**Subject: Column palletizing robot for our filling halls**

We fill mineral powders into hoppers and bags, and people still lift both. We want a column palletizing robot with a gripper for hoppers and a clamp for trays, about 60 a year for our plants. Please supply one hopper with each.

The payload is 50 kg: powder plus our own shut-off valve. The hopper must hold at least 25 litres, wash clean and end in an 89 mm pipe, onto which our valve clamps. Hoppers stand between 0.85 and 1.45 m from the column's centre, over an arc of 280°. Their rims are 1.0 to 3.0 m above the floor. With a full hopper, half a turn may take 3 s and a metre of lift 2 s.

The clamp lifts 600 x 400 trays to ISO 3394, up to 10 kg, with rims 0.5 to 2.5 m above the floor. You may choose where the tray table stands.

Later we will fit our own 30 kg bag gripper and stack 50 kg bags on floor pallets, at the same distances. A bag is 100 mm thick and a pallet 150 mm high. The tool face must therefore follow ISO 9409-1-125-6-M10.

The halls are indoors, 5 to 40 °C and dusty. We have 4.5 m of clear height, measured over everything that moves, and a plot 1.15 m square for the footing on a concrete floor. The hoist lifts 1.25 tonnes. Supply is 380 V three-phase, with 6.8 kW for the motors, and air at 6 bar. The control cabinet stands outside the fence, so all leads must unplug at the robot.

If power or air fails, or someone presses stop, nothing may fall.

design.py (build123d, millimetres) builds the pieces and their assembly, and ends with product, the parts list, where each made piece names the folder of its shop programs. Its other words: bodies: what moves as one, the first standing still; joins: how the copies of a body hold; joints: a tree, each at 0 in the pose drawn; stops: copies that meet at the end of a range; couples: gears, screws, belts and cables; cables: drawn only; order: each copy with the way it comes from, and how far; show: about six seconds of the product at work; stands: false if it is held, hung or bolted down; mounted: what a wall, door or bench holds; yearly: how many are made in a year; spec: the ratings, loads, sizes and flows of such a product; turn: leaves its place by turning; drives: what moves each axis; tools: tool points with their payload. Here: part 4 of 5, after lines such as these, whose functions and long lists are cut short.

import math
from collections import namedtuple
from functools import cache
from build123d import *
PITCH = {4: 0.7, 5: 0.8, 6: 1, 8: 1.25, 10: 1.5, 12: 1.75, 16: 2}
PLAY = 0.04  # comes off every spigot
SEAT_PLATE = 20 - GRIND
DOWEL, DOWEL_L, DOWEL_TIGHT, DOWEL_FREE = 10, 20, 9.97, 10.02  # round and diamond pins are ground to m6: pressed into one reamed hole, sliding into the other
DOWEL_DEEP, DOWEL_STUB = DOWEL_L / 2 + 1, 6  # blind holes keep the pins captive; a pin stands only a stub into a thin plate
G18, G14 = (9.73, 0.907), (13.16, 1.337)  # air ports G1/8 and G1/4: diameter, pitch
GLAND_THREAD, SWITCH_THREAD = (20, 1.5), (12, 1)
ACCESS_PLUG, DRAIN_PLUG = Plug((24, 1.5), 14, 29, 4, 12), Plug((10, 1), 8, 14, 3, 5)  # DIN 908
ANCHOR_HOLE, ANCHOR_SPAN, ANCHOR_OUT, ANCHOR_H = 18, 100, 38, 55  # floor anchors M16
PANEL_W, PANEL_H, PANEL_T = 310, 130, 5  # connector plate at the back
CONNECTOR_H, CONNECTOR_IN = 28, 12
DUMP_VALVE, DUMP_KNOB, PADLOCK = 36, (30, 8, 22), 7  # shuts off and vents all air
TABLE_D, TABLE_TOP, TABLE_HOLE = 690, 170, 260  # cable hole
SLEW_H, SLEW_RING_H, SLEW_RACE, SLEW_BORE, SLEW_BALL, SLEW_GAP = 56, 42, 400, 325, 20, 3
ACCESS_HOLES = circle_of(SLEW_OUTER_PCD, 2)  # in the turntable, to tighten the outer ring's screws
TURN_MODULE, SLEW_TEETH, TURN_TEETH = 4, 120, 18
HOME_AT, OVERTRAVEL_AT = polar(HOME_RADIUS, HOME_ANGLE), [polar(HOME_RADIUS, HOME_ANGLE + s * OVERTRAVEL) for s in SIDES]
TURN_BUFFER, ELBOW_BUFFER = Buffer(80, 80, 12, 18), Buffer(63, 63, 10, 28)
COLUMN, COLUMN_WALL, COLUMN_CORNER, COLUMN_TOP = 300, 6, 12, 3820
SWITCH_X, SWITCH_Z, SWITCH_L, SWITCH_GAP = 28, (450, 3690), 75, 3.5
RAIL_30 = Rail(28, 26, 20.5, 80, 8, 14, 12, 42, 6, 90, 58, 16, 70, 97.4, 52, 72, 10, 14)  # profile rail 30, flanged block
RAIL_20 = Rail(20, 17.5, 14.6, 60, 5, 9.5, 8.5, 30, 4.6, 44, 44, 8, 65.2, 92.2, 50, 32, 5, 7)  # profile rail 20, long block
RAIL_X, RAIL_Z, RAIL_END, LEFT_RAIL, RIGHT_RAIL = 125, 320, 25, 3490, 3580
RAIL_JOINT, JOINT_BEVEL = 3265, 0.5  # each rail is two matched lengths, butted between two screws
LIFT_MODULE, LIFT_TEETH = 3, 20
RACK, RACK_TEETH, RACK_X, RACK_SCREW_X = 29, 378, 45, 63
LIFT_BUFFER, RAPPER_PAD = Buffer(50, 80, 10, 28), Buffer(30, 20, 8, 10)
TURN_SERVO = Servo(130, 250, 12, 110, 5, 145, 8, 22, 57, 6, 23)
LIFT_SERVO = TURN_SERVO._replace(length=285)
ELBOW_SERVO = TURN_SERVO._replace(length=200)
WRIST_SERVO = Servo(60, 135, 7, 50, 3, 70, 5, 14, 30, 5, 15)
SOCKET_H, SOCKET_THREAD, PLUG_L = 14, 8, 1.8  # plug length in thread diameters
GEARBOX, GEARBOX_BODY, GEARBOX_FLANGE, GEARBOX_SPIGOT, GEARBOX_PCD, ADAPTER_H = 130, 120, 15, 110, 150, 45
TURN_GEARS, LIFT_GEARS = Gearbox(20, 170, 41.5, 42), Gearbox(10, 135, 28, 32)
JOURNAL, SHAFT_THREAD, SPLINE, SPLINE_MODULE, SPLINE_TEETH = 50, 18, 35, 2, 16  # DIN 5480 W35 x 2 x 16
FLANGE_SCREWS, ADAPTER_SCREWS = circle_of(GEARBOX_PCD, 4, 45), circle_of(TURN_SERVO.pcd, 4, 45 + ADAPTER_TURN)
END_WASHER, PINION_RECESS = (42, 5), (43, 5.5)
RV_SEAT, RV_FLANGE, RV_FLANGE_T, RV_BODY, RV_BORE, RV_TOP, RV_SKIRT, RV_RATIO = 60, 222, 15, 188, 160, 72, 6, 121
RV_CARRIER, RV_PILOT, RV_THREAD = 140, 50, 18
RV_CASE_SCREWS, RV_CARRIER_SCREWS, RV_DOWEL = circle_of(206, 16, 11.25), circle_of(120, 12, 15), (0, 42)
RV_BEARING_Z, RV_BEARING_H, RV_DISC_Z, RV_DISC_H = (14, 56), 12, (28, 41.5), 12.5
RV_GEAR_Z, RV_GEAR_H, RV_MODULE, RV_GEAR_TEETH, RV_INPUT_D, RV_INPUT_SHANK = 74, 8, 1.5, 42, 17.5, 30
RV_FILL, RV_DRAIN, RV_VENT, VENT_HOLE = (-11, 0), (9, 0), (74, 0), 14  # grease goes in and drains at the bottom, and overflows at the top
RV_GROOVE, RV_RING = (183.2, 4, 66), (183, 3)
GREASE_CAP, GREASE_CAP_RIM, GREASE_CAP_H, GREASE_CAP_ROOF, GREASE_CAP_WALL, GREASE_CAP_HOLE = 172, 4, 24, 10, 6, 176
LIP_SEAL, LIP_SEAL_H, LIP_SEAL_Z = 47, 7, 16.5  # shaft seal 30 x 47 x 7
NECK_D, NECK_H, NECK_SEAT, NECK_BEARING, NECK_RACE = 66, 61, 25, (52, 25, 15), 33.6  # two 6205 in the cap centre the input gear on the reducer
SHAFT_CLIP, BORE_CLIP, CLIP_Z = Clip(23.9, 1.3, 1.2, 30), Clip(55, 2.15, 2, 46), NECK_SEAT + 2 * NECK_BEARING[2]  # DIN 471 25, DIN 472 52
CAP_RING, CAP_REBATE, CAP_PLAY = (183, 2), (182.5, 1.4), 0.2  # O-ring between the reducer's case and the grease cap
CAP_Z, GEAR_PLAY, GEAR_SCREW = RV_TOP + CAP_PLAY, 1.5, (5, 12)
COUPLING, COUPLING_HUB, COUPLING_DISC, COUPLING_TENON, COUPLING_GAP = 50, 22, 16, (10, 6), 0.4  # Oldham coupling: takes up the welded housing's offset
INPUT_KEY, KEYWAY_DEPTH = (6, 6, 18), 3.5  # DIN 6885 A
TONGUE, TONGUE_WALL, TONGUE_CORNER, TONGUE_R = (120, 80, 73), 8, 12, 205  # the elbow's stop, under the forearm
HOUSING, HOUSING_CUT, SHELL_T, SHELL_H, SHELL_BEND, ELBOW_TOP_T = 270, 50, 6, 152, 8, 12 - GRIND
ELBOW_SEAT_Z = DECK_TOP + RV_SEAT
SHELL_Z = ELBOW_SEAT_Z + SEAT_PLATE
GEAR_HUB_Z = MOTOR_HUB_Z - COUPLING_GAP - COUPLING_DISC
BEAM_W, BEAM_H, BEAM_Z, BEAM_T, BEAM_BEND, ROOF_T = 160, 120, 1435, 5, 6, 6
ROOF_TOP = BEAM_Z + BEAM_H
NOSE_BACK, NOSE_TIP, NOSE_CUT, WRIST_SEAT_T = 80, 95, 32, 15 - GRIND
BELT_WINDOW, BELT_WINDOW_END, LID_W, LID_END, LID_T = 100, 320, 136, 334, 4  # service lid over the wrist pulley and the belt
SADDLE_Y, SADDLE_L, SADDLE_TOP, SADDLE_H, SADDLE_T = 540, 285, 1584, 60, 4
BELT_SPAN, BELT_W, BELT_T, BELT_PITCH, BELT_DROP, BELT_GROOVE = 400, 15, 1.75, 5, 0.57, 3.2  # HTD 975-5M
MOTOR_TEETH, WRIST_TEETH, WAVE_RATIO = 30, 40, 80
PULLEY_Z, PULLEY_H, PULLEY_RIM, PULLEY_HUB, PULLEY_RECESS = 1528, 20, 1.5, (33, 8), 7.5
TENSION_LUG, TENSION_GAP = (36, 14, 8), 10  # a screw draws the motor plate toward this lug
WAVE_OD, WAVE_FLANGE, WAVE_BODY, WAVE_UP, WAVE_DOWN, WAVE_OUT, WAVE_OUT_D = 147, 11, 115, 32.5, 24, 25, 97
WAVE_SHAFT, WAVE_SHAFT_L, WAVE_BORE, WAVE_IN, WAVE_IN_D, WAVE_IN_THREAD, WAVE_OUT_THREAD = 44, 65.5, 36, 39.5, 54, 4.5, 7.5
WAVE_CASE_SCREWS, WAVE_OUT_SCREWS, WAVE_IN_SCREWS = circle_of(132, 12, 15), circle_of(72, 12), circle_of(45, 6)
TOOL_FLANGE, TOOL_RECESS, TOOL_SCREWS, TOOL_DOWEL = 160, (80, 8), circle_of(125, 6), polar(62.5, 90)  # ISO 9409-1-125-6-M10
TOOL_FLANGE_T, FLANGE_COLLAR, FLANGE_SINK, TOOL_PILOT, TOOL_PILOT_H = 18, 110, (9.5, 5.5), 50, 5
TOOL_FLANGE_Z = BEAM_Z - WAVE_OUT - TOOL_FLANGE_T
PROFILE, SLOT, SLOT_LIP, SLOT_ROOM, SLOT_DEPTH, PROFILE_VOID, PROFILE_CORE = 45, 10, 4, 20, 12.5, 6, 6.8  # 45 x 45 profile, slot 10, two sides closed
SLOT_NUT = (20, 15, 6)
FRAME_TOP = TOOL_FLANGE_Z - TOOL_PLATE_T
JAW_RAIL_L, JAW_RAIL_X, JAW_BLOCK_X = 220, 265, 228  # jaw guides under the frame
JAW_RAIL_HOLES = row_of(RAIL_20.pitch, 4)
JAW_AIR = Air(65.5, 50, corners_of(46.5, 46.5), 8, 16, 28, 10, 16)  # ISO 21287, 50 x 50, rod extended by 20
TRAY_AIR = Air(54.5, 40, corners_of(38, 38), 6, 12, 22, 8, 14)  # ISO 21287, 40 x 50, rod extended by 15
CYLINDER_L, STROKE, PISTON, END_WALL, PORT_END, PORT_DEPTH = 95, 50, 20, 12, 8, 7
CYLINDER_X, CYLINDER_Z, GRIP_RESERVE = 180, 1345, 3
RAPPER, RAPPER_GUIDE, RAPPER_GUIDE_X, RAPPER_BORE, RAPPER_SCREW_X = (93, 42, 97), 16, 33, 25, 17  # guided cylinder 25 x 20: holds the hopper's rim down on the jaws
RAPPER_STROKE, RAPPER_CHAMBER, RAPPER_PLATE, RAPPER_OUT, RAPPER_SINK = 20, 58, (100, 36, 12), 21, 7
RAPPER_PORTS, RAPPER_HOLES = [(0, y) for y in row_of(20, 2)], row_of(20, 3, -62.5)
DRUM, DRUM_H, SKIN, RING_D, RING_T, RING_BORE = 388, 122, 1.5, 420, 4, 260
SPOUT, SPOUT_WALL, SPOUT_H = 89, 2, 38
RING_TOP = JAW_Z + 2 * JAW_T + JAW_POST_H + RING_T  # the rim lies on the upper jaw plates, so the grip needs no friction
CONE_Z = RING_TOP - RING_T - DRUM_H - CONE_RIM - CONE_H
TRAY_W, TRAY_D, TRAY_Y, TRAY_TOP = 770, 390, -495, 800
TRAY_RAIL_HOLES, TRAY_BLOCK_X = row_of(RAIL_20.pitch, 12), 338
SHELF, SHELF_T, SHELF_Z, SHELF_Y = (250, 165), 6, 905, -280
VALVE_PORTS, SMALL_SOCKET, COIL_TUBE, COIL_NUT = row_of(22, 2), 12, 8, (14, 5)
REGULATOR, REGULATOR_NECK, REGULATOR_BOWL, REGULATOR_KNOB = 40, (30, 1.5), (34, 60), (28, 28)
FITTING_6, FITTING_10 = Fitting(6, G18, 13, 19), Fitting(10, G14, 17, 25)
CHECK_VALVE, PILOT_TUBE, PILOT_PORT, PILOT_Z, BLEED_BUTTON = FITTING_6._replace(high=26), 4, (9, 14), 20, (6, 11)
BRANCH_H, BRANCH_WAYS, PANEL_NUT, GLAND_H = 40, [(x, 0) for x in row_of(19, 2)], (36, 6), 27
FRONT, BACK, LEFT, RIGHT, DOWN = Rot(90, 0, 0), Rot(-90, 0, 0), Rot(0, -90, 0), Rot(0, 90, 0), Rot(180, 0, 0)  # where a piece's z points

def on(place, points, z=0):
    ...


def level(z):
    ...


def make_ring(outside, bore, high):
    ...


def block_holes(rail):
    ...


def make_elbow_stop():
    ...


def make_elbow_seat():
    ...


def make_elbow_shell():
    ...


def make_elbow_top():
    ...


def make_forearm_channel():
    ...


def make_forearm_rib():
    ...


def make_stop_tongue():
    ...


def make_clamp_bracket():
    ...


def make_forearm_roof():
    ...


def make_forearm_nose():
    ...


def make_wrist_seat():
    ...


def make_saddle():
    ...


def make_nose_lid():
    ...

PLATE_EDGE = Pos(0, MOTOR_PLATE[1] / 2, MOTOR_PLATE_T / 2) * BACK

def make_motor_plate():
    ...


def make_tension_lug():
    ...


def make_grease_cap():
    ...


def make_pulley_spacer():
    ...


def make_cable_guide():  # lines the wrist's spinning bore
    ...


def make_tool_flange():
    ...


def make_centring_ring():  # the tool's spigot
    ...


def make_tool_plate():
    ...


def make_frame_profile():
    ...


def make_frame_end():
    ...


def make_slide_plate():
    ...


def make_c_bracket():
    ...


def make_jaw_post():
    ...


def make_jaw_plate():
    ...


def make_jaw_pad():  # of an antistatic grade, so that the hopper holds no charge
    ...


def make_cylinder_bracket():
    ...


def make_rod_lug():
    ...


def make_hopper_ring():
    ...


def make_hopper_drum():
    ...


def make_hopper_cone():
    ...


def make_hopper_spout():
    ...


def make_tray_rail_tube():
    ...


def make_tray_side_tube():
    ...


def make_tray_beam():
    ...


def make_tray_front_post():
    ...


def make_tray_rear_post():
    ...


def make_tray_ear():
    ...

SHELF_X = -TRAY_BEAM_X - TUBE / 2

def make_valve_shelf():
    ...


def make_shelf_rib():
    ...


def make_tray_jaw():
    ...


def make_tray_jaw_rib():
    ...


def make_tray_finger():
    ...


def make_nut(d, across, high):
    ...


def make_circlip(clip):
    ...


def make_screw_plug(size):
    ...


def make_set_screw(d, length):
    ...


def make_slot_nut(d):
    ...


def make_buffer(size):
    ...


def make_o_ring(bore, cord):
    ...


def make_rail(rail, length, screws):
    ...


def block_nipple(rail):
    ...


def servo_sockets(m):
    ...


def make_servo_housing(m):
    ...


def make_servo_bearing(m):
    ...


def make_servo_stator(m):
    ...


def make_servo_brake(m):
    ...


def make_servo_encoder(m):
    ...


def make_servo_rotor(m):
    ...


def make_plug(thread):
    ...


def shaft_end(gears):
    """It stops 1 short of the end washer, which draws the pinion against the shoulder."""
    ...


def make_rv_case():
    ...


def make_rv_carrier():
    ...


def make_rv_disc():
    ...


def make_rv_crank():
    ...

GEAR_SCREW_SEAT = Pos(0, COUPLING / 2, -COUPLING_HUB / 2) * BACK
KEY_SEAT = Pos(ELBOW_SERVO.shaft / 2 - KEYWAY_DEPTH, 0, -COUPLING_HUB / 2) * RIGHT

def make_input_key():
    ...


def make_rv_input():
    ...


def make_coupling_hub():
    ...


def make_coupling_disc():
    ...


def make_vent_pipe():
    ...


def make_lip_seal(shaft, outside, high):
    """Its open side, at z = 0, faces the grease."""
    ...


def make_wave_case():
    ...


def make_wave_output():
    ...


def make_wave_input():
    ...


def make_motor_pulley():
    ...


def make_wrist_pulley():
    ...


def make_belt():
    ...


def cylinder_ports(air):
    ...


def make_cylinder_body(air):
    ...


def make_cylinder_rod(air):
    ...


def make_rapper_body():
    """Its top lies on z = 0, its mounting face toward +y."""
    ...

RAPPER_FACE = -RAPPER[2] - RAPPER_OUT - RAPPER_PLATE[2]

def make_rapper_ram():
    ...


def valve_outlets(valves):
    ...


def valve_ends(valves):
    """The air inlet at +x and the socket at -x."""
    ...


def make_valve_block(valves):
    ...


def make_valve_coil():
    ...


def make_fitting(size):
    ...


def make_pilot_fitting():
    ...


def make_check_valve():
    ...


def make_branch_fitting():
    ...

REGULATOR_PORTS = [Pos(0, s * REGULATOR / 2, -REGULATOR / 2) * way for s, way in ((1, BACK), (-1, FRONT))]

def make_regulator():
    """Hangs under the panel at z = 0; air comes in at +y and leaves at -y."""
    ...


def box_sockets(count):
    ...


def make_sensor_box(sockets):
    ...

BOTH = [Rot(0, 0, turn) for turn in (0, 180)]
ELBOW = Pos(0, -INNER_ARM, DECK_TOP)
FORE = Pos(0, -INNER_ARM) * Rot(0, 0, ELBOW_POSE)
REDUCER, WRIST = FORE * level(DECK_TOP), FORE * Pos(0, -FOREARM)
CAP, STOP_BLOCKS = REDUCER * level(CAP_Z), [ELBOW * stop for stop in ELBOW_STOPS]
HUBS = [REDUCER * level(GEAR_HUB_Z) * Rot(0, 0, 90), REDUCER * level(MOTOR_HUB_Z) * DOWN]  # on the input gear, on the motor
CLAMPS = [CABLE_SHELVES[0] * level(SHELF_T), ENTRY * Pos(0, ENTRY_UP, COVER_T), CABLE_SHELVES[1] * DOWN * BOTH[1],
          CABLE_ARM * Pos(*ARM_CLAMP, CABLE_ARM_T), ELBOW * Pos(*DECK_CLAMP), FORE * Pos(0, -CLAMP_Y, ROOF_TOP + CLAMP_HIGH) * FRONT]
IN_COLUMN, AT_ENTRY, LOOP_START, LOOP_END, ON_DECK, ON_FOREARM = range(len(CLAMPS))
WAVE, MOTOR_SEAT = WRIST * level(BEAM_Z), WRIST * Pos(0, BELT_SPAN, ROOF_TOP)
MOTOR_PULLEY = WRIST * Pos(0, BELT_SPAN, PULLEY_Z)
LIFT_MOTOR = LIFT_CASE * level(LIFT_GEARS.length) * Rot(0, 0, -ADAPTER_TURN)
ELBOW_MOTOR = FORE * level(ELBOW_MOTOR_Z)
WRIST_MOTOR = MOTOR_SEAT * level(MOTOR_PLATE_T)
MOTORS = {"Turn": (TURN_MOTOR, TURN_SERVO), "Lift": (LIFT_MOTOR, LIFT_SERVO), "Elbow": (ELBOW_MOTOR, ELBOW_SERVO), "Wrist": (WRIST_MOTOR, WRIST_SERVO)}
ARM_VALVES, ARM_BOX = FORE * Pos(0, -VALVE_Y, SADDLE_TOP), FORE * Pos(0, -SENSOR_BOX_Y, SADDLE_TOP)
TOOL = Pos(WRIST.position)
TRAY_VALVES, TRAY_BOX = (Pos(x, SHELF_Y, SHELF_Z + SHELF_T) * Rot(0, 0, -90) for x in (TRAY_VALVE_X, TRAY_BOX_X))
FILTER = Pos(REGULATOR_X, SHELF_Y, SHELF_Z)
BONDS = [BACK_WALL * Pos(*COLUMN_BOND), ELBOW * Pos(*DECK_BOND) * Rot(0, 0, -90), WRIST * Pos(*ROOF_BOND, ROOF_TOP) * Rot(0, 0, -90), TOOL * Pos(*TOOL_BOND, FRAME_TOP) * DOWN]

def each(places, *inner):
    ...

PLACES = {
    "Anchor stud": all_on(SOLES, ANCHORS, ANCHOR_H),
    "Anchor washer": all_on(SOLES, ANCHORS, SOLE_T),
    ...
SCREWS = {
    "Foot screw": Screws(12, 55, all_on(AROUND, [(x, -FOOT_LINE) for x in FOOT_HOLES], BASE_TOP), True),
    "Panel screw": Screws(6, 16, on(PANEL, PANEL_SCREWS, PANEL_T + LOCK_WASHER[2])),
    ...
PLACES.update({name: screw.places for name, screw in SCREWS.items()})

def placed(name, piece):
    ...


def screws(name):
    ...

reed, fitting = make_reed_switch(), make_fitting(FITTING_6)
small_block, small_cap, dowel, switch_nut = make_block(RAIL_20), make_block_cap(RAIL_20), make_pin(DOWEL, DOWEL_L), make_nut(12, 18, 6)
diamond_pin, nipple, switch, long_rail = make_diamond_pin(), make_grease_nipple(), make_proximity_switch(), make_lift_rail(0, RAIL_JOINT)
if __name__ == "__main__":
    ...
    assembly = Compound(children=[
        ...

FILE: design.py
        LIFT_MOTOR * make_servo_housing(LIFT_SERVO),  # Lift motor housing-1
        LIFT_MOTOR * make_servo_stator(LIFT_SERVO),  # Lift motor stator-1
        LIFT_MOTOR * make_servo_rotor(LIFT_SERVO),  # Lift motor rotor-1
        LIFT_MOTOR * make_servo_brake(LIFT_SERVO),  # Lift motor brake-1
        LIFT_MOTOR * make_servo_encoder(LIFT_SERVO),  # Lift motor encoder-1
        *placed("Lift motor bearing", make_servo_bearing(LIFT_SERVO)),  # Lift motor bearing
        *placed("Lift motor plug", make_plug(LIFT_SERVO.socket)),  # Lift motor plug
        *screws("Lift motor screw"),  # Lift motor screw

        ELBOW * make_rv_carrier(),  # Elbow reducer carrier-1
        *placed("Elbow reducer disc", make_rv_disc()),  # Elbow reducer disc
        *placed("Elbow reducer crank", make_rv_crank()),  # Elbow reducer crank
        *placed("Elbow reducer bearing", make_ring(RV_BORE, RV_CARRIER + PLAY, RV_BEARING_H)),  # Elbow reducer bearing
        REDUCER * level(RV_SKIRT + LIP_SEAL_H) * DOWN * make_lip_seal(RV_CARRIER, RV_BORE, LIP_SEAL_H),  # Output seal-1
        REDUCER * make_rv_case(),  # Elbow reducer case-1
        REDUCER * Rot(0, 0, 90) * make_rv_input(),  # Elbow reducer input-1
        HUBS[0] * KEY_SEAT * make_input_key(),  # Input key-1
        *placed("Input bearing inner", make_ring(NECK_RACE, *NECK_BEARING[1:])),  # Input bearing inner
        *placed("Input bearing outer", make_ring(NECK_BEARING[0], NECK_RACE + CAP_PLAY, NECK_BEARING[2])),  # Input bearing outer
        CAP * level(CLIP_Z) * make_circlip(SHAFT_CLIP),  # Shaft circlip-1
        CAP * level(CLIP_Z) * make_circlip(BORE_CLIP),  # Bore circlip-1
        *placed("Coupling hub", make_coupling_hub()),  # Coupling hub
        REDUCER * level(GEAR_HUB_Z) * make_coupling_disc(),  # Coupling disc-1
        *placed("Gear set screw", make_set_screw(*GEAR_SCREW)),  # Gear set screw
        REDUCER * level(RV_GROOVE[2]) * make_o_ring(*RV_RING),  # O-ring-1
        REDUCER * level(RV_TOP + (CAP_PLAY + CAP_REBATE[1]) / 2) * make_o_ring(*CAP_RING),  # Cap O-ring-1
        CAP * make_grease_cap(),  # Grease cap-1
        CAP * level(LIP_SEAL_Z) * make_lip_seal(RV_INPUT_SHANK, LIP_SEAL, LIP_SEAL_H),  # Shaft seal-1
        CAP * Pos(*RV_VENT, GREASE_CAP_H) * make_vent_pipe(),  # Vent pipe-1
        ELBOW * Pos(*RV_FILL, -TOOL_PILOT_H) * DOWN * nipple,  # Elbow nipple-1
        ELBOW * Pos(*RV_DRAIN, -TOOL_PILOT_H) * DOWN * make_screw_plug(DRAIN_PLUG),  # Drain plug-1
        ELBOW * Pos(*RV_DOWEL, -DOWEL_L / 2) * diamond_pin,  # Elbow dowel-1
        *screws("Carrier screw"),  # Carrier screw
        *screws("Reducer case screw"),  # Reducer case screw
        *placed("Elbow stop", make_elbow_stop()),  # Elbow stop
        *screws("Elbow stop screw"),  # Elbow stop screw
        *placed("Elbow buffer", make_buffer(ELBOW_BUFFER)),  # Elbow buffer
        ELBOW_MOTOR * make_servo_housing(ELBOW_SERVO),  # Elbow motor housing-1
        ELBOW_MOTOR * make_servo_stator(ELBOW_SERVO),  # Elbow motor stator-1
        ELBOW_MOTOR * make_servo_rotor(ELBOW_SERVO),  # Elbow motor rotor-1
        ELBOW_MOTOR * make_servo_brake(ELBOW_SERVO),  # Elbow motor brake-1
        ELBOW_MOTOR * make_servo_encoder(ELBOW_SERVO),  # Elbow motor encoder-1
        *placed("Elbow motor bearing", make_servo_bearing(ELBOW_SERVO)),  # Elbow motor bearing
        *placed("Elbow motor plug", make_plug(ELBOW_SERVO.socket)),  # Elbow motor plug
        *screws("Elbow motor screw"),  # Elbow motor screw

        FORE * level(ELBOW_SEAT_Z) * make_elbow_seat(),  # Elbow seat-1
        *placed("Elbow shell", make_elbow_shell()),  # Elbow shell
        FORE * level(SHELL_Z + SHELL_H) * make_elbow_top(),  # Elbow top-1
        FORE * Pos(0, -HOUSING / 2, BEAM_Z) * FRONT * make_forearm_channel(),  # Forearm channel-1
        *placed("Forearm rib", make_forearm_rib()),  # Forearm rib
        FORE * Pos(0, -TONGUE_R, BEAM_Z) * DOWN * make_stop_tongue(),  # Stop tongue-1
        CLAMPS[ON_FOREARM] * level(-SHELF_T) * make_clamp_bracket(),  # Clamp bracket-1
        MOTOR_SEAT * PLATE_EDGE * level(TENSION_GAP) * make_tension_lug(),  # Tension lug-1
        *screws("Tension screw"),  # Tension screw
        WRIST * level(ROOF_TOP - ROOF_T) * make_forearm_roof(),  # Forearm roof-1
        WAVE * level(WRIST_SEAT_T) * make_forearm_nose(),  # Forearm nose-1
        WAVE * make_wrist_seat(),  # Wrist seat-1
        WAVE * make_wave_case(),  # Wrist unit case-1
        WAVE * make_wave_input(),  # Wrist unit input-1
        TOOL * level(BEAM_Z) * make_wave_output(),  # Wrist unit output-1
        *screws("Wrist unit screw"),  # Wrist unit screw
        WAVE * level(WAVE_IN) * make_pulley_spacer(),  # Pulley spacer-1
        WRIST * level(PULLEY_Z) * make_wrist_pulley(),  # Wrist pulley-1
        *screws("Wrist pulley screw"),  # Wrist pulley screw
        WRIST * level(PULLEY_Z + PULLEY_H / 2) * make_belt(),  # Belt-1
        MOTOR_PULLEY * make_motor_pulley(),  # Motor pulley-1
        MOTOR_PULLEY * Pos(0, WRIST_SERVO.shaft / 2 + 8, PULLEY_H + PULLEY_HUB[1] / 2) * BACK * make_set_screw(5, 8),  # Pulley set screw-1
        MOTOR_SEAT * make_motor_plate(),  # Motor plate-1
        *screws("Motor plate screw"),  # Motor plate screw
        WRIST_MOTOR * make_servo_housing(WRIST_SERVO),  # Wrist motor housing-1
        WRIST_MOTOR * make_servo_stator(WRIST_SERVO),  # Wrist motor stator-1
        WRIST_MOTOR * make_servo_rotor(WRIST_SERVO),  # Wrist motor rotor-1
        WRIST_MOTOR * make_servo_brake(WRIST_SERVO),  # Wrist motor brake-1
        WRIST_MOTOR * make_servo_encoder(WRIST_SERVO),  # Wrist motor encoder-1
        *placed("Wrist motor bearing", make_servo_bearing(WRIST_SERVO)),  # Wrist motor bearing
        *placed("Wrist motor plug", make_plug(WRIST_SERVO.socket)),  # Wrist motor plug
        *screws("Wrist motor screw"),  # Wrist motor screw
        WRIST * level(ROOF_TOP) * make_nose_lid(),  # Nose lid-1
        *screws("Lid screw"),  # Lid screw
        WRIST * level(ROOF_TOP + LID_T) * make_cable_guide(),  # Cable guide-1
        *screws("Guide screw"),  # Guide screw
        FORE * Pos(0, -SADDLE_Y, SADDLE_TOP) * FRONT * make_saddle(),  # Saddle-1
        *screws("Saddle screw"),  # Saddle screw
        ARM_VALVES * make_valve_block(4),  # Arm valve block-1
        *placed("Arm valve coil", make_valve_coil()),  # Arm valve coil
        *screws("Arm valve screw"),  # Arm valve screw
        *placed("Arm valve fitting", fitting),  # Arm valve fitting
        ARM_BOX * make_sensor_box(4),  # Arm signal box-1
        *screws("Arm box screw"),  # Arm box screw
        *placed("Arm signal plug", make_plug(SMALL_SOCKET)),  # Arm signal plug

        TOOL * level(TOOL_FLANGE_Z) * make_tool_flange(),  # Tool flange-1
        *screws("Tool flange screw"),  # Tool flange screw
        TOOL * Pos(*TOOL_DOWEL, TOOL_FLANGE_Z + DOWEL_L - DOWEL_STUB) * DOWN * diamond_pin,  # Tool dowel-1
        TOOL * level(TOOL_FLANGE_Z) * make_centring_ring(),  # Centring ring-1
        TOOL * level(FRAME_TOP) * make_tool_plate(),  # Tool plate-1
        *screws("Tool screw"),  # Tool screw
        *placed("Frame profile", make_frame_profile()),  # Frame profile
        *placed("Plate slot nut", make_slot_nut(6)),  # Plate slot nut
        *screws("Plate screw"),  # Plate screw
        *placed("Frame end", make_frame_end()),  # Frame end
        *screws("Frame end screw"),  # Frame end screw
        *placed("Jaw rail", make_rail(RAIL_20, JAW_RAIL_L, JAW_RAIL_HOLES)),  # Jaw rail
        *placed("Rail slot nut", make_slot_nut(5)),  # Rail slot nut
        *screws("Jaw rail screw"),  # Jaw rail screw
        *placed("Jaw block", small_block),  # Jaw block
        *placed("Jaw block cap", small_cap),  # Jaw block cap
        *placed("Slide plate", make_slide_plate()),  # Slide plate
        *screws("Jaw block screw"),  # Jaw block screw
        *placed("C bracket", make_c_bracket()),  # C bracket
        *placed("Jaw post", make_jaw_post()),  # Jaw post
        *screws("Jaw post screw"),  # Jaw post screw
        *placed("Jaw plate", make_jaw_plate()),  # Jaw plate
        *placed("Jaw pad", make_jaw_pad()),  # Jaw pad
        *screws("Jaw plate screw"),  # Jaw plate screw
        *placed("Rod lug", make_rod_lug()),  # Rod lug
        *screws("Rod lug screw"),  # Rod lug screw
        *placed("Cylinder bracket", make_cylinder_bracket()),  # Cylinder bracket
        *screws("Bracket screw"),  # Bracket screw
        *placed("Jaw cylinder", make_cylinder_body(JAW_AIR)),  # Jaw cylinder
        *placed("Jaw piston", make_cylinder_rod(JAW_AIR)),  # Jaw piston
        *placed("Jaw reed switch", reed),  # Jaw reed switch
        *placed("Jaw fitting", make_pilot_fitting()),  # Jaw fitting
        *placed("Jaw check valve", make_check_valve()),  # Jaw check valve
        *screws("Jaw cylinder screw"),  # Jaw cylinder screw
        *screws("Jaw rod screw"),  # Jaw rod screw
        *placed("Rapper", make_rapper_body()),  # Rapper
        *placed("Rapper ram", make_rapper_ram()),  # Rapper ram
        *placed("Rapper pad", make_buffer(RAPPER_PAD)),  # Rapper pad
        *placed("Rapper fitting", fitting),  # Rapper fitting
        *screws("Rapper screw"),  # Rapper screw
        TOOL * level(RING_TOP - RING_T) * make_hopper_ring(),  # Hopper ring-1
        TOOL * level(RING_TOP - RING_T - DRUM_H) * make_hopper_drum(),  # Hopper drum-1
        TOOL * level(CONE_Z) * make_hopper_cone(),  # Hopper cone-1
        TOOL * level(CONE_Z - SPOUT_H) * make_hopper_spout(),  # Hopper spout-1

        *placed("Tray rail tube", make_tray_rail_tube()),  # Tray rail tube
        *placed("Tray side tube", make_tray_side_tube()),  # Tray side tube
        *placed("Tray front post", make_tray_front_post()),  # Tray front post
        *placed("Tray rear post", make_tray_rear_post()),  # Tray rear post
        *placed("Tray beam", make_tray_beam()),  # Tray beam
        *placed("Tray ear", make_tray_ear()),  # Tray ear
        Pos(SHELF_X, SHELF_Y, SHELF_Z) * make_valve_shelf(),  # Valve shelf-1
        Pos(SHELF_X, SHELF_Y + SHELF_T / 2, SHELF_Z) * BOTH[1] * BACK * make_shelf_rib(),  # Shelf rib-1
        *screws("Tray screw"),  # Tray screw
        *placed("Tray rail", make_rail(RAIL_20, TRAY_W, TRAY_RAIL_HOLES)),  # Tray rail
        *screws("Tray rail screw"),  # Tray rail screw
        *placed("Tray block", small_block),  # Tray block
        *placed("Tray block cap", small_cap),  # Tray block cap
        *placed("Tray jaw", make_tray_jaw()),  # Tray jaw
        *placed("Tray jaw rib", make_tray_jaw_rib()),  # Tray jaw rib
        *screws("Tray block screw"),  # Tray block screw
        *placed("Tray finger", make_tray_finger()),  # Tray finger
        *screws("Tray finger screw"),  # Tray finger screw
        *placed("Tray cylinder", make_cylinder_body(TRAY_AIR)),  # Tray cylinder
        *placed("Tray piston", make_cylinder_rod(TRAY_AIR)),  # Tray piston
        *placed("Tray reed switch", reed),  # Tray reed switch
        *placed("Tray fitting", make_pilot_fitting()),  # Tray fitting
        *placed("Tray check valve", make_check_valve()),  # Tray check valve
        *screws("Tray cylinder screw"),  # Tray cylinder screw
        *screws("Tray rod screw"),  # Tray rod screw
        TRAY_VALVES * make_valve_block(2),  # Tray valve block-1
        *placed("Tray valve coil", make_valve_coil()),  # Tray valve coil
        *screws("Tray valve screw"),  # Tray valve screw
        *placed("Tray valve fitting", fitting),  # Tray valve fitting
        TRAY_BOX * make_sensor_box(6),  # Tray signal box-1
        *screws("Tray box screw"),  # Tray box screw
        *placed("Tray signal plug", make_plug(SMALL_SOCKET)),  # Tray signal plug
        FILTER * make_regulator(),  # Filter regulator-1
        FILTER * level(SHELF_T) * make_nut(REGULATOR_NECK[0], *PANEL_NUT),  # Regulator nut-1
        FILTER * REGULATOR_PORTS[1] * make_branch_fitting(),  # Branch fitting-1
        *placed("Hose fitting", make_fitting(FITTING_10)),  # Hose fitting
    ])


# ---- Pieces
def every(*names):
    return [f"{name}-{k + 1}" for name in names for k in range(len(PLACES.get(name, [0])))]


def share(k, of, *names):
    """The k-th of equal shares of these pieces' copies."""
    return [copy for name in names for i, copy in enumerate(every(name)) if i * of // len(every(name)) == k]


def tapped(points, d, face, depth, pitch=None, male=False):
    return [{"male": male, "d": d, "pitch": pitch or PITCH[d], "from": tuple(at.position), "to": tuple((at * level(-depth)).position)} for at in on(face, points)]


def threaded(faces, size, depth, male=False):
    return [thread for face in faces for thread in tapped([(0, 0)], size[0], face, depth, size[1], male)]


def bought(name, finish, grams, *threads, material="steel"):
    return {"bought": name, "finish": finish, "material": material, "grams": grams, "threads": sum(threads, [])}


STEEL, ALUMINIUM, STAINLESS = "mild steel S235", "aluminium 6061-T6", "stainless steel 304"
GREY, ORANGE, WHITE, BLACK, PLASTIC = "#aab0b8 paint", "#f08410 paint", "#e8e8e6 paint", "#17181a paint", "black plastic"
HOPPER = ["Hopper ring", "Hopper drum", "Hopper cone", "Hopper spout"]  # loose: the gripper picks it up and sets it down
MADE = {
    (STEEL, ORANGE): ["Foot sole", "Foot post", "Foot rib", "Foot cap", "Base bar", "Carriage plate", "Cheek", "Arm floor", "Arm front", "Arm deck", "Elbow seat",
                      "Elbow shell", "Elbow top", "Forearm channel", "Forearm roof", "Forearm nose", "Wrist seat", "Stop tongue", "Clamp bracket", "Saddle", "Nose lid", "Motor plate",
                      "Forearm rib", "Tension lug", "Elbow stop", "Cable arm"],
    (STEEL, GREY): ["Base plate", "Connector plate", "Pan flange", "Pan wall", "Pan floor", "Stop block", "Turntable", "Turn lug", "Gusset", "Pedestal box", "Pedestal lid",
                    "Top flange", "Stop rib", "Top gusset", "Lifting channel", "Rail seat", "Rack seat", "Datum bar", "Drive plate", "Hand hole cover", "Entry cover", "Cable shelf"],
    ("structural steel S355", GREY): ["Column tube"],
    (STEEL, WHITE): ["Tray rail tube", "Tray side tube", "Tray front post", "Tray rear post", "Tray beam", "Tray ear", "Valve shelf", "Shelf rib", "Tray jaw", "Tray jaw rib", "Tray finger"],
    (STEEL, "blackened steel"): ["Stop dog"],
    ("steel C45", "blackened steel"): ["Tool flange", "Centring ring"],
    (ALUMINIUM, "aluminium"): ["Grease cap", "Pulley spacer", "Tool plate", "Frame end", "Slide plate", "C bracket", "Jaw post", "Jaw plate", "Rod lug", "Cylinder bracket"],
    ("aluminium 6063-T6", "aluminium"): ["Frame profile"],
    (STAINLESS, "polished stainless steel"): HOPPER,
    ("acetal (POM)", PLASTIC): ["Cable guide"],
    ("rubber NBR", "black rubber"): ["Jaw pad"],
}
FINE_THREADS = {
    "Pan floor": threaded(on(level(SEAT_PLATE), [HOME_AT, *OVERTRAVEL_AT]), SWITCH_THREAD, SEAT_PLATE),
    "Turntable": threaded(on(level(SEAT_PLATE), ACCESS_HOLES), ACCESS_PLUG.thread, SEAT_PLATE),
    "Grease cap": threaded([Pos(*RV_VENT, GREASE_CAP_H)], DRAIN_PLUG.thread, GREASE_CAP_ROOF),
    "Column tube": threaded([level(-TABLE_TOP) * nut for nut in PLACES["Limit switch nut"]], SWITCH_THREAD, COLUMN_WALL),
}


def made(name, material, finish):
    return {"folder": name.lower().replace(" ", "_"), "material": material, "finish": finish, "threads": FINE_THREADS.get(name, [])}


def servo_pieces(axis, rating, grams):
    m = MOTORS[axis][1]
    name = f"AC servo motor, {m.side} flange, 380 V, {rating}, with thermal protector, 24 V holding brake and 23-bit multi-turn absolute encoder"
    sockets = threaded(each(servo_sockets(m), level(SOCKET_H)), (m.socket, 1), SOCKET_THREAD, True)
    return {
        f"{axis} motor housing": bought(name, BLACK, 0.26 * grams, sockets, material="aluminium"),
        f"{axis} motor stator": bought(name, "copper", 0.36 * grams),
        f"{axis} motor rotor": bought(name, "steel", 0.23 * grams),
        f"{axis} motor brake": bought(name, "blackened steel", 0.12 * grams),
        f"{axis} motor encoder": bought(name, PLASTIC, 0.01 * grams, material="PA6"),
        f"{axis} motor bearing": bought(name, "steel", 0.01 * grams),
        f"{axis} motor plug": plug_piece(m.socket),
    }


def plug_piece(size):
    return bought(f"keyed circular plug M{size}", PLASTIC, size ** 2 // 6, threaded([level(SOCKET_THREAD)], (size, 1), SOCKET_THREAD), material="brass")


def gearbox_pieces(axis, gears, grams):
    name = f"planetary reducer {GEARBOX}, {gears.ratio} to 1, 230 N m, 368 peak, splined shaft DIN 5480 W{SPLINE} in taper roller bearings for 12 kN radial"
    return {
        f"{axis} reducer case": bought(name, "#4a4d52 paint", 0.62 * grams, tapped(ADAPTER_SCREWS, TURN_SERVO.screw, level(gears.length), SHAFT_THREAD)),
        f"{axis} reducer output": bought(name, "steel", 0.31 * grams, tapped([(0, 0)], 8, shaft_end(gears) * DOWN, SHAFT_THREAD)),
        f"{axis} reducer input": bought(name, "steel", 0.07 * grams),
    }

def block_pieces(where, rail, name, grams, *nipple):
    return {
        f"{where} block": bought(name, "steel", 0.94 * grams, tapped(block_holes(rail), rail.thread, level(rail.high), rail.deep)),
        f"{where} block cap": bought(name, "#14604a plastic", 0.06 * grams, *nipple, material="acetal (POM)"),
    }


def cylinder_pieces(where, air, grams):
    name = f"compact air cylinder ISO 21287, {air.bore} x {STROKE}, double acting, extended rod, with reed switch"
    ends = [tapped(air.screws, air.screw, face, 2 * air.screw) for face in (DOWN, level(CYLINDER_L))]
    return {
        f"{where} cylinder": bought(name, "aluminium", 0.75 * grams, *ends, threaded(cylinder_ports(air), G18, PORT_DEPTH), material="aluminium"),
        f"{where} piston": bought(name, "chrome", 0.25 * grams, tapped([(0, 0)], air.rod_screw, level(CYLINDER_L + air.rod_out), air.rod_thread)),
        f"{where} reed switch": bought(name, PLASTIC, 3, material="PA6"),
    }


def fitting_piece(size, port, grams, kind="fitting"):
    return bought(f"push-in {kind} {port}, tube {size.tube}", "nickel", grams, threaded([Location()], size.port, PORT_DEPTH - 1, True), material="brass")


def valve_pieces(where, valves, sockets):
    name = f"IO-Link valve block, {valves} double-solenoid 5/2 valves G1/8, 24 V 3 W, with hand overrides and throttled silencers"
    inlet, socket = valve_ends(valves)
    small = (SMALL_SOCKET, 1)
    ports = threaded([inlet], G14, PORT_DEPTH + 2), threaded(valve_outlets(valves), G18, PORT_DEPTH), threaded([socket * level(SOCKET_THREAD)], small, SOCKET_THREAD, True)
    return {
        f"{where} valve block": bought(name, "aluminium", 100 + 150 * valves, *ports, material="aluminium"),
        f"{where} valve coil": bought(name, PLASTIC, 50, material="PA6"),
        f"{where} valve fitting": fitting_piece(FITTING_6, "G1/8", 14),
        f"{where} signal box": bought(f"fieldbus I/O box with IO-Link master, {sockets} M12 sockets, 24 V", "dark grey plastic", 190,
                                      threaded(each(box_sockets(sockets), level(SOCKET_THREAD)), small, SOCKET_THREAD, True), material="PA6"),
        f"{where} signal plug": plug_piece(SMALL_SOCKET),
    }


def buffer_piece(size, grams, joules=None, grade="cellular"):
    kind, material = (f"{grade} polyurethane buffer for {joules} J,", "TPU") if joules else ("rubber buffer", "rubber NR")
    return bought(f"{kind} {size.d} x {size.h}, stud M{size.thread} x {size.stud}", "black rubber", grams, tapped([(0, 0)], size.thread, Location(), size.stud, male=True), material=material)


def screw_plug_piece(size, grams):
    return bought("screw plug DIN908 M{}x{}, steel, hexagon socket {}".format(*size.thread, size.key), "zinc steel", grams, threaded([Location()], size.thread, size.length, True))


def slot_nut_piece(d):
    return bought(f"T-slot nut for profile, slot {SLOT}, M{d}", "zinc steel", 11, tapped([(0, 0)], d, Location(), SLOT_NUT[2]))


def rail_piece(size, length, grams_a_mm):
    return bought(f"profile rail {size}, {length} long", "steel", grams_a_mm * length)


SLEWING = f"four-point ball slewing ring, raceway {SLEW_RACE}, sealed, outer gear module {TURN_MODULE}, {SLEW_TEETH} teeth"
CYCLOIDAL = f"two-stage cycloidal reducer, size 80, {RV_RATIO} to 1, 784 N m"
SEALED_BEARING = "deep groove ball bearing 6205-2RS, 25 x 52 x 15, greased for life"  # the lip seal keeps the reducer's grease from it
STRAIN_WAVE = f"sealed hollow-shaft strain wave reducer, size 32, {WAVE_RATIO} to 1, 118 N m, with crossed roller bearing"
GUIDED = f"guided air cylinder {RAPPER_BORE} x {RAPPER_STROKE}, double acting"
OILER = f"felt lubricating pinion, module {LIFT_MODULE}, {LIFT_TEETH} teeth, on a hollow axle M10"
SWITCH = bought("inductive proximity switch M12, 24 V, range 6, with M8 plug", "nickel", 30, threaded([Location()], SWITCH_THREAD, SWITCH_L, True), material="brass")
DOWEL_PIN, SWITCH_NUT = {"bought": f"ISO2338 {DOWEL}x{DOWEL_L}"}, {"bought": "ISO4035 M12x1"}
DIAMOND_PIN = bought(f"hardened diamond locating pin {DOWEL} x {DOWEL_L}", "steel", 10)
NIPPLE = bought("cone-head lubricator M6, straight", "zinc steel", 3, tapped([(0, 0)], 6, Location(), 5.5, male=True))
TOOTHED_WASHER = bought("toothed lock washer DIN 6797 A, M6", "zinc steel", 0.3)
BOUGHT = {  # screws are class 10.9 or better, tightened to torque and set with thread locker, which no join names
    **{name: {"bought": f"{'ISO10642' if s.sunk else 'ISO4762'} M{s.d}x{s.length}", "finish": "blackened steel"} for name, s in SCREWS.items()},
    "Anchor stud": {"bought": f"ROD M16x{ANCHOR_H}"}, "Anchor washer": {"bought": "ISO7089 M16"}, "Anchor nut": {"bought": "ISO4032 M16"},
    "Earth nut": {"bought": "ISO4032 M6"}, "Pulley set screw": {"bought": "ISO4026 M5x8"}, "O-ring": {"bought": "ORING {}x{}".format(*RV_RING)},
    "Gear set screw": {"bought": "ISO4026 M{}x{}".format(*GEAR_SCREW)}, "Cap O-ring": {"bought": "ORING {}x{}".format(*CAP_RING)},
    "Earth washer": TOOTHED_WASHER, "Bond washer": TOOTHED_WASHER,
    "Ring dowel": DOWEL_PIN, "Drive dowel": DOWEL_PIN, "Block dowel": DOWEL_PIN,
    "Ring diamond pin": DIAMOND_PIN, "Drive diamond pin": DIAMOND_PIN, "Elbow dowel": DIAMOND_PIN, "Tool dowel": DIAMOND_PIN,
    "Home switch": SWITCH, "Limit switch": SWITCH, "Overtravel switch": SWITCH, "Home switch nut": SWITCH_NUT, "Limit switch nut": SWITCH_NUT, "Overtravel switch nut": SWITCH_NUT,
    "Connector": bought("heavy-duty connector, size 16B, keyed, 72 sockets of 10 A, with closed back and strain relief", "dark grey paint", 260, material="aluminium"),
    "Power connector": bought("heavy-duty connector, size 24B, keyed, 500 V, pins 6 x 40 A, 6 x 16 A, 12 x 10 A and earth, with closed back and strain relief", "dark grey paint", 340, material="aluminium"),
    "Air inlet": bought("bulkhead air fitting M20, G1/4, tube 10", "nickel", 55, threaded([Location()], GLAND_THREAD, PANEL_T + CONNECTOR_IN, True),
                        threaded([level(CONNECTOR_H)], G14, PORT_DEPTH + 2, True), material="brass"),
    "Dump valve": bought("lockable 3/2 shut-off and exhaust valve G1/4, 10 bar", "aluminium", 140, threaded([DOWN, level(DUMP_VALVE)], G14, PORT_DEPTH + 2), material="aluminium"),
    "Gland": bought("cable gland M20", PLASTIC, 14, threaded([Location()], GLAND_THREAD, COLUMN_WALL + 3, True), material="PA6"),
    "Cable clamp": bought("split cable entry plate with strain relief, eleven grommets, spare ones blanked", PLASTIC, 75, material="PA6"),
    "Turn buffer": buffer_piece(TURN_BUFFER, 400, 700), "Elbow buffer": buffer_piece(ELBOW_BUFFER, 200, 340), "Rapper pad": buffer_piece(RAPPER_PAD, 30), "Lift buffer": buffer_piece(LIFT_BUFFER, 240, 200, "solid 90 Shore A"),
    "Grease nipple": NIPPLE, "Lift nipple": NIPPLE, "Elbow nipple": NIPPLE, "Access plug": screw_plug_piece(ACCESS_PLUG, 63), "Drain plug": screw_plug_piece(DRAIN_PLUG, 8),
    "Vent pipe": bought("gearbox breather M10x1 on a stand pipe", "zinc steel", 65, threaded([Location()], DRAIN_PLUG.thread, DRAIN_PLUG.length, True)),
    "Felt pinion": bought(OILER, "#d8d0b8 felt", 25, material="felt"),
    "Felt axle": bought(OILER, "zinc steel", 70, tapped([(0, 0)], 10, level(SEAT_PLATE), SEAT_PLATE, male=True), tapped([(0, 0)], 6, level(SEAT_PLATE), PORT_DEPTH)),
    "Input bearing inner": bought(SEALED_BEARING, "steel", 40), "Input bearing outer": bought(SEALED_BEARING, "steel", 90),
    "Shaft circlip": {**bought("shaft circlip DIN 471 25 x 1.2, groove 23.9 x 1.3", "blackened steel", 2, material="spring steel"), "flexible": True},
    "Bore circlip": {**bought("bore circlip DIN 472 52 x 2, groove 55 x 2.15", "blackened steel", 9, material="spring steel"), "flexible": True},
    "Coupling hub": bought(f"hub of Oldham coupling {COUPLING}, bore {ELBOW_SERVO.shaft}, keyway", "aluminium", 100,
                           tapped([(0, 0)], GEAR_SCREW[0], GEAR_SCREW_SEAT, (COUPLING - ELBOW_SERVO.shaft) / 2), material="aluminium"),
    "Coupling disc": bought(f"disc of Oldham coupling {COUPLING}, 30 N m", PLASTIC, 35, material="acetal (POM)"),
    "Input key": bought("parallel key DIN 6885 A {} x {} x {}".format(*INPUT_KEY), "steel", 5),
    "Rim seal": bought(f"wiper seal strip for a {TABLE_D} rim", "black rubber", 40, material="rubber NBR"),
    "Shaft seal": bought(f"rotary shaft seal {RV_INPUT_SHANK} x {LIP_SEAL} x {LIP_SEAL_H}, type A, nbr", "black rubber", 18, material="rubber NBR"),
    "Slewing ring outer": bought(SLEWING, "blackened steel", 16500),
    "Slewing ring inner": bought(SLEWING, "blackened steel", 11700),
    "Slewing ring balls": bought(SLEWING, "steel", 1900),
    "Turn pinion": bought(f"hardened spur pinion, module {TURN_MODULE}, {TURN_TEETH} teeth, splined bore N{SPLINE}", "blackened steel", 1000),
    "Lift pinion": bought(f"hardened spur pinion, module {LIFT_MODULE}, {LIFT_TEETH} teeth, splined bore N{SPLINE}", "blackened steel", 460),
    "Rack": bought(f"hardened and ground gear rack, module {LIFT_MODULE}, {RACK} x {RACK}, {RACK_TEETH} teeth", "blackened steel", 20400),
    "Pinion washer": bought("shaft end washer {} x {}, countersunk for M8".format(*END_WASHER), "zinc steel", 49),
    "Left rail": rail_piece(30, RAIL_JOINT, 4.47), "Right rail": rail_piece(30, RAIL_JOINT, 4.47),
    "Left rail end": rail_piece(30, LEFT_RAIL - RAIL_JOINT, 4.47), "Right rail end": rail_piece(30, RIGHT_RAIL - RAIL_JOINT, 4.47),
    "Jaw rail": rail_piece(20, JAW_RAIL_L, 2.21), "Tray rail": rail_piece(20, TRAY_W, 2.21),
    **block_pieces("Lift", RAIL_30, "runner block 30, flanged, preloaded, 38.7 kN", 1090, tapped([(0, 0)], 6, block_nipple(RAIL_30), PORT_DEPTH)),
    **block_pieces("Jaw", RAIL_20, "runner block 20, long, 21.2 kN", 390),
    **block_pieces("Tray", RAIL_20, "runner block 20, long, 21.2 kN", 390),
    **servo_pieces("Turn", "2.3 kW, 11 N m, 2000 rpm", 13500),
    **servo_pieces("Lift", "3.1 kW, 15 N m, 2000 rpm, brake 32 N m", 16500),
    **servo_pieces("Elbow", "1 kW, 4.8 N m, 2000 rpm", 8500),
    **servo_pieces("Wrist", "0.4 kW, 1.27 N m, 3000 rpm", 1700),
    **gearbox_pieces("Turn", TURN_GEARS, 10500),
    **gearbox_pieces("Lift", LIFT_GEARS, 8500),
    "Elbow reducer case": bought(CYCLOIDAL, "blackened steel", 5000),
    "Elbow reducer carrier": bought(CYCLOIDAL, "steel", 4700, tapped(RV_CARRIER_SCREWS, 10, DOWN, RV_THREAD), tapped([RV_FILL], 6, level(-TOOL_PILOT_H) * DOWN, RV_THREAD),
                                    threaded([Pos(*RV_DRAIN, -TOOL_PILOT_H) * DOWN], DRAIN_PLUG.thread, RV_THREAD)),
    "Elbow reducer disc": bought(CYCLOIDAL, "steel", 1100),
    "Elbow reducer crank": bought(CYCLOIDAL, "steel", 350),
    "Elbow reducer bearing": bought(CYCLOIDAL, "steel", 300),
    "Output seal": bought(f"rotary shaft seal {RV_CARRIER} x {RV_BORE} x {LIP_SEAL_H}, nbr", "black rubber", 40, material="rubber NBR"),
    "Elbow reducer input": bought(CYCLOIDAL, "steel", 350),
    "Wrist unit case": bought(STRAIN_WAVE, "blackened steel", 3190),
    "Wrist unit output": bought(STRAIN_WAVE, "steel", 900, tapped(WAVE_OUT_SCREWS, 5, level(-WAVE_OUT) * DOWN, WAVE_OUT_THREAD)),
    "Wrist unit input": bought(STRAIN_WAVE, "steel", 270, tapped(WAVE_IN_SCREWS, 4, level(WAVE_IN), WAVE_IN_THREAD)),
    "Wrist pulley": bought(f"timing pulley HTD 5M, {WRIST_TEETH} teeth, {BELT_W} mm belt, bore {WAVE_BORE}, recessed web with six holes", "aluminium", 80, material="aluminium"),
    "Motor pulley": bought(f"timing pulley HTD 5M, {MOTOR_TEETH} teeth, {BELT_W} mm belt, bore {WRIST_SERVO.shaft}, keyway", "aluminium", 95,
                           tapped([(0, 0)], 5, Pos(0, PULLEY_HUB[0] / 2, PULLEY_H + PULLEY_HUB[1] / 2) * BACK, (PULLEY_HUB[0] - WRIST_SERVO.shaft) / 2), material="aluminium"),
    "Belt": bought(f"timing belt HTD 975-5M-{BELT_W}", "black rubber", 55, material="rubber CR"),
    "Plate slot nut": slot_nut_piece(6), "Rail slot nut": slot_nut_piece(5),
    **cylinder_pieces("Jaw", JAW_AIR, 900), **cylinder_pieces("Tray", TRAY_AIR, 600), **valve_pieces("Arm", 4, 4), **valve_pieces("Tray", 2, 6),
    "Rapper": bought(GUIDED, "aluminium", 800, threaded(on(Location(), RAPPER_PORTS), G18, PORT_DEPTH), material="aluminium"),
    "Rapper ram": bought(GUIDED, "nickel", 650, tapped([(0, 0)], RAPPER_PAD.thread, level(RAPPER_FACE) * DOWN, RAPPER_PLATE[2])),
    "Rapper fitting": fitting_piece(FITTING_6, "G1/8", 14), **{f"{where} fitting": fitting_piece(CHECK_VALVE, "G1/8", 20, "tee fitting") for where in ("Jaw", "Tray")},
    **{f"{where} check valve": fitting_piece(CHECK_VALVE, "G1/8", 25, "pilot-operated check valve with bleed button,") for where in ("Jaw", "Tray")},
    "Hose fitting": fitting_piece(FITTING_10, "G1/4", 28),
    "Branch fitting": fitting_piece(FITTING_10, "G1/4", 40, "Y fitting"),
    "Filter regulator": bought("filter regulator G1/4, 10 bar, with gauge and pressure switch", "light grey paint", 330, threaded(REGULATOR_PORTS, G14, PORT_DEPTH + 2),
                               threaded([level(2.5 * SHELF_T)], REGULATOR_NECK, 2.5 * SHELF_T, True), material="aluminium"),
    "Regulator nut": bought("panel nut M30x1.5", PLASTIC, 4, threaded([level(PANEL_NUT[1])], REGULATOR_NECK, PANEL_NUT[1]), material="acetal (POM)"),
}


# ---- Bodies and joins
def motor_parts(axis):
    return [f"{axis} motor {part}" for part in ("housing", "stator", "brake", "encoder", "bearing")]


def motor_fixed(axis):
    return motor_parts(axis) + [f"{axis} motor plug", f"{axis} motor screw"]


COLUMN_WELDS = ["Column tube", "Gusset", "Pedestal box", "Pedestal lid", "Top flange", "Stop rib", "Top gusset", "Lifting channel", "Rail seat", "Rack seat", "Datum bar", "Turn lug"]
LIFT_RAILS, RAIL_ENDS = ["Left rail", "Right rail"], ["Left rail end", "Right rail end"]
RV_FIXED = ["Elbow reducer carrier", "Elbow reducer disc", "Elbow reducer crank"]
RV_TURNING = ["Elbow reducer case", "Elbow reducer bearing"]
TRAY_FRAME = ["Tray rail tube", "Tray side tube", "Tray front post", "Tray rear post", "Tray beam", "Tray ear", "Valve shelf", "Shelf rib"]
PINION_END = ["Pinion washer", "Pinion screw"]
JAW = ["Jaw block", "Jaw block cap", "Slide plate", "Jaw block screw", "C bracket", "Jaw post", "Jaw post screw", "Jaw plate", "Jaw pad", "Jaw plate screw",
       "Rod lug", "Rod lug screw", "Jaw piston", "Jaw rod screw"]
TRAY_JAW_PARTS = ["Tray block", "Tray block cap", "Tray jaw", "Tray jaw rib", "Tray block screw", "Tray finger", "Tray finger screw", "Tray cylinder", "Tray reed switch", "Tray fitting", "Tray check valve", "Tray cylinder screw"]
JAW_NAMES, RAPPER_NAMES, TRAY_NAMES = ("right jaw", "left jaw"), ("front rapper", "rear rapper"), ("left tray jaw", "right tray jaw")


def air_parts(where):
    return [f"{where} {part}" for part in ("valve block", "valve coil", "valve screw", "valve fitting", "signal box", "box screw", "signal plug")]


def clamps(*which):
    return [copy for k in which for copy in share(k, len(CLAMPS), "Cable clamp", "Cable clamp screw")]


def bond(k):
    return share(k, len(BONDS), "Bond washer", "Bond screw")


BODIES = {
    "base": ["Base plate-1"],
    "column": every("Slewing ring inner", "Inner ring screw", "Turntable", "Rim seal", "Grease nipple", "Home flag", "Access plug", *COLUMN_WELDS, "Turn buffer", *LIFT_RAILS, *RAIL_ENDS, "Rail screw",
                    "Rack", "Rack screw", "Limit switch", "Limit switch nut", "Gland", "Hand hole cover", "Entry cover", "Cable shelf", "Cover screw",
                    "Drive plate", "Drive dowel", "Drive diamond pin", "Drive plate screw", "Turn reducer case", "Turn reducer screw", *motor_fixed("Turn"))
    + share(0, 2, "Ring dowel", "Ring diamond pin") + clamps(IN_COLUMN, AT_ENTRY, LOOP_START) + bond(0),
    "carriage": every("Lift block", "Lift block cap", "Carriage plate", "Lift block screw", "Block dowel", "Eye screw", "Felt axle", "Lift nipple", "Cable arm", "Cable arm screw",
                      "Cheek", "Arm floor", "Arm front", "Arm deck", "Elbow stop", "Elbow stop screw", "Elbow buffer", "Stop dog", "Lift buffer", "Dog screw",
                      "Lift reducer case", "Lift reducer screw", *motor_fixed("Lift"), *RV_FIXED, "Elbow dowel", "Carrier screw", "Elbow nipple", "Drain plug",
                      *TRAY_FRAME, "Tray screw", "Tray rail", "Tray rail screw", "Tray piston", "Tray rod screw", *air_parts("Tray"), "Filter regulator", "Regulator nut", "Branch fitting")
    + every("Hose fitting")[:2] + clamps(LOOP_END, ON_DECK) + bond(1),
    "forearm": every(*RV_TURNING, "Output seal", "O-ring", "Cap O-ring", "Grease cap", "Shaft seal", "Input bearing outer", "Bore circlip", "Vent pipe", "Reducer case screw", *motor_fixed("Elbow"),
                     "Elbow seat", "Elbow shell", "Elbow top", "Forearm channel", "Forearm rib", "Forearm roof", "Forearm nose", "Wrist seat", "Stop tongue", "Clamp bracket", "Tension lug",
                     "Wrist unit case", "Wrist unit screw", "Belt", "Motor plate", "Motor plate screw", "Tension screw", *motor_fixed("Wrist"),
                     "Nose lid", "Lid screw", "Cable guide", "Guide screw", "Saddle", "Saddle screw", *air_parts("Arm")) + every("Hose fitting")[2:] + clamps(ON_FOREARM) + bond(2),
    "tool": every("Wrist unit output", "Tool flange", "Tool flange screw", "Tool dowel", "Centring ring", "Tool plate", "Tool screw", "Frame profile", "Plate slot nut", "Plate screw", "Frame end",
                  "Frame end screw", "Jaw rail", "Rail slot nut", "Jaw rail screw", "Cylinder bracket", "Bracket screw", "Jaw cylinder", "Jaw reed switch", "Jaw fitting", "Jaw check valve",
                  "Jaw cylinder screw", "Rapper", "Rapper fitting", "Rapper screw") + bond(3),
    "hopper": every(*HOPPER),
    "felt pinion": every("Felt pinion"),
    **{f"{axis.lower()} pinion": every(f"{axis} pinion", f"{axis} reducer output") + share(k, 2, *PINION_END) for k, axis in enumerate(("Turn", "Lift"))},
    **{f"{axis.lower()} rotor": every(f"{axis} motor rotor", f"{axis} reducer input") for axis in ("Turn", "Lift")},
    "elbow rotor": every("Elbow motor rotor", "Elbow reducer input", "Input bearing inner", "Shaft circlip", "Input key", "Coupling hub", "Coupling disc", "Gear set screw"),
    "wrist input": every("Wrist unit input", "Pulley spacer", "Wrist pulley", "Wrist pulley screw"),
    "wrist rotor": every("Wrist motor rotor", "Motor pulley", "Pulley set screw"),
    **{name: share(k, 2, *JAW) for k, name in enumerate(JAW_NAMES)},
    **{name: share(k, 2, "Rapper ram", "Rapper pad") for k, name in enumerate(RAPPER_NAMES)},
    **{name: share(k, 2, *TRAY_JAW_PARTS) for k, name in enumerate(TRAY_NAMES)},
}


def joined(how, name, *others):
    """Each copy of a piece to its own share of the others."""
    return [[copy, other, how] for k, copy in enumerate(every(name)) for other in share(k, len(every(name)), *others)]


JOINS = [  # steel is MAG welded, the hopper TIG welded
    *joined("weld", "Foot post", "Foot sole", "Foot cap", "Foot rib"), *joined("weld", "Foot sole", "Foot rib"),
    *joined("weld", "Pan wall", "Pan flange", "Pan floor"),
    *joined("weld", "Turntable", "Column tube", "Gusset", "Pedestal box", "Turn lug"),
    *joined("weld", "Column tube", "Gusset", "Pedestal box", "Pedestal lid", "Top flange", "Top gusset", "Lifting channel", "Rail seat", "Rack seat", "Datum bar"),
    *joined("weld", "Entry cover", "Cable shelf"),
    *joined("weld", "Pedestal box", "Pedestal lid"),
    *joined("weld", "Top flange", "Top gusset", "Stop rib"),
    *joined("weld", "Carriage plate", "Cheek", "Arm floor", "Arm deck"),
    *joined("weld", "Arm floor", "Cheek"),
    *joined("weld", "Arm deck", "Cheek", "Arm front"),
    *joined("weld", "Arm front", "Cheek"),
    *joined("weld", "Elbow seat", "Elbow shell"),
    *joined("weld", "Elbow top", "Elbow shell"),
    ["Elbow shell-1", "Elbow shell-2", "weld"], ["Elbow shell-1", "Forearm channel-1", "weld"], ["Elbow shell-1", "Forearm roof-1", "weld"],
    *joined("weld", "Forearm channel", "Forearm roof", "Forearm nose", "Wrist seat", "Stop tongue", "Forearm rib"),
    *[["Elbow shell-1", rib, "weld"] for rib in every("Forearm rib")],
    *joined("weld", "Forearm roof", "Clamp bracket", "Tension lug"),
    *joined("weld", "Forearm nose", "Forearm roof", "Wrist seat"),
    *joined("weld", "Hopper ring", "Hopper drum"),
    *joined("weld", "Hopper cone", "Hopper drum", "Hopper spout"),
    *[[rail, side, "weld"] for rail in every("Tray rail tube") for side in every("Tray side tube")],
    *[["Tray rail tube-1", copy, "weld"] for copy in every("Tray front post", "Tray ear")],
    *[["Tray rail tube-2", copy, "weld"] for copy in every("Tray rear post")],
    *joined("weld", "Tray beam", "Tray front post", "Tray rear post"),
    ["Tray rear post-1", "Valve shelf-1", "weld"], ["Tray rear post-1", "Shelf rib-1", "weld"], ["Valve shelf-1", "Shelf rib-1", "weld"],
    *joined("weld", "Tray jaw", "Tray jaw rib"),
    *[[plate, pin, "press"] for k, plate in enumerate(every("Turntable", "Pan floor")) for pin in share(k, 2, "Ring dowel", "Ring diamond pin")],
    *joined("snap", "Grease cap", "Bore circlip"), *joined("snap", "Elbow reducer input", "Shaft circlip"),
    *joined("press", "Turntable", "Drive dowel", "Drive diamond pin"), *joined("press", "Carriage plate", "Block dowel"), *joined("press", "Arm deck", "Elbow dowel"), *joined("press", "Tool flange", "Tool dowel"),
    *joined("press", "Grease cap", "Shaft seal"), *joined("press", "Elbow reducer case", "Output seal"),
    *joined("glue", "Turntable", "Rim seal"), *joined("glue", "Jaw plate", "Jaw pad"),
]

# ---- Axes and drives
X, Y, Z = (1, 0, 0), (0, 1, 0), (0, 0, 1)
JAW_OPEN, LIFT_OFF = STROKE - GRIP_RESERVE, 200


def joint(name, kind, carrier, moves, place, axis, span=None):
    return {"name": name, "type": kind, "on": carrier, "moves": moves, "at": tuple(place.position), "axis": axis, **({"range": span} if span else {})}


def spindle(name, carrier, place, axis=Z):
    return joint(name, "hinge", carrier, name, place, axis)


def both(names, at):
    return dict.fromkeys(names, at)


def geared(follows, drive, ratio, follower, driver, **more):
    return {"follows": follows, "drive": drive, "ratio": ratio, "between": [f"{follower}-1", f"{driver}-1"], **more}


def servo_drive(axis, rated, peak, speed):
    return {"joint": axis.lower(), "by": every(f"{axis} motor stator", f"{axis} motor rotor"), "rated": rated, "peak": peak, "speed": speed, "brake": True}


def air_drives(names, body, ram, newtons):
    return [{"joint": name, "by": share(k, 2, body, ram), "rated": newtons, "peak": newtons, "speed": 200} for k, name in enumerate(names)]
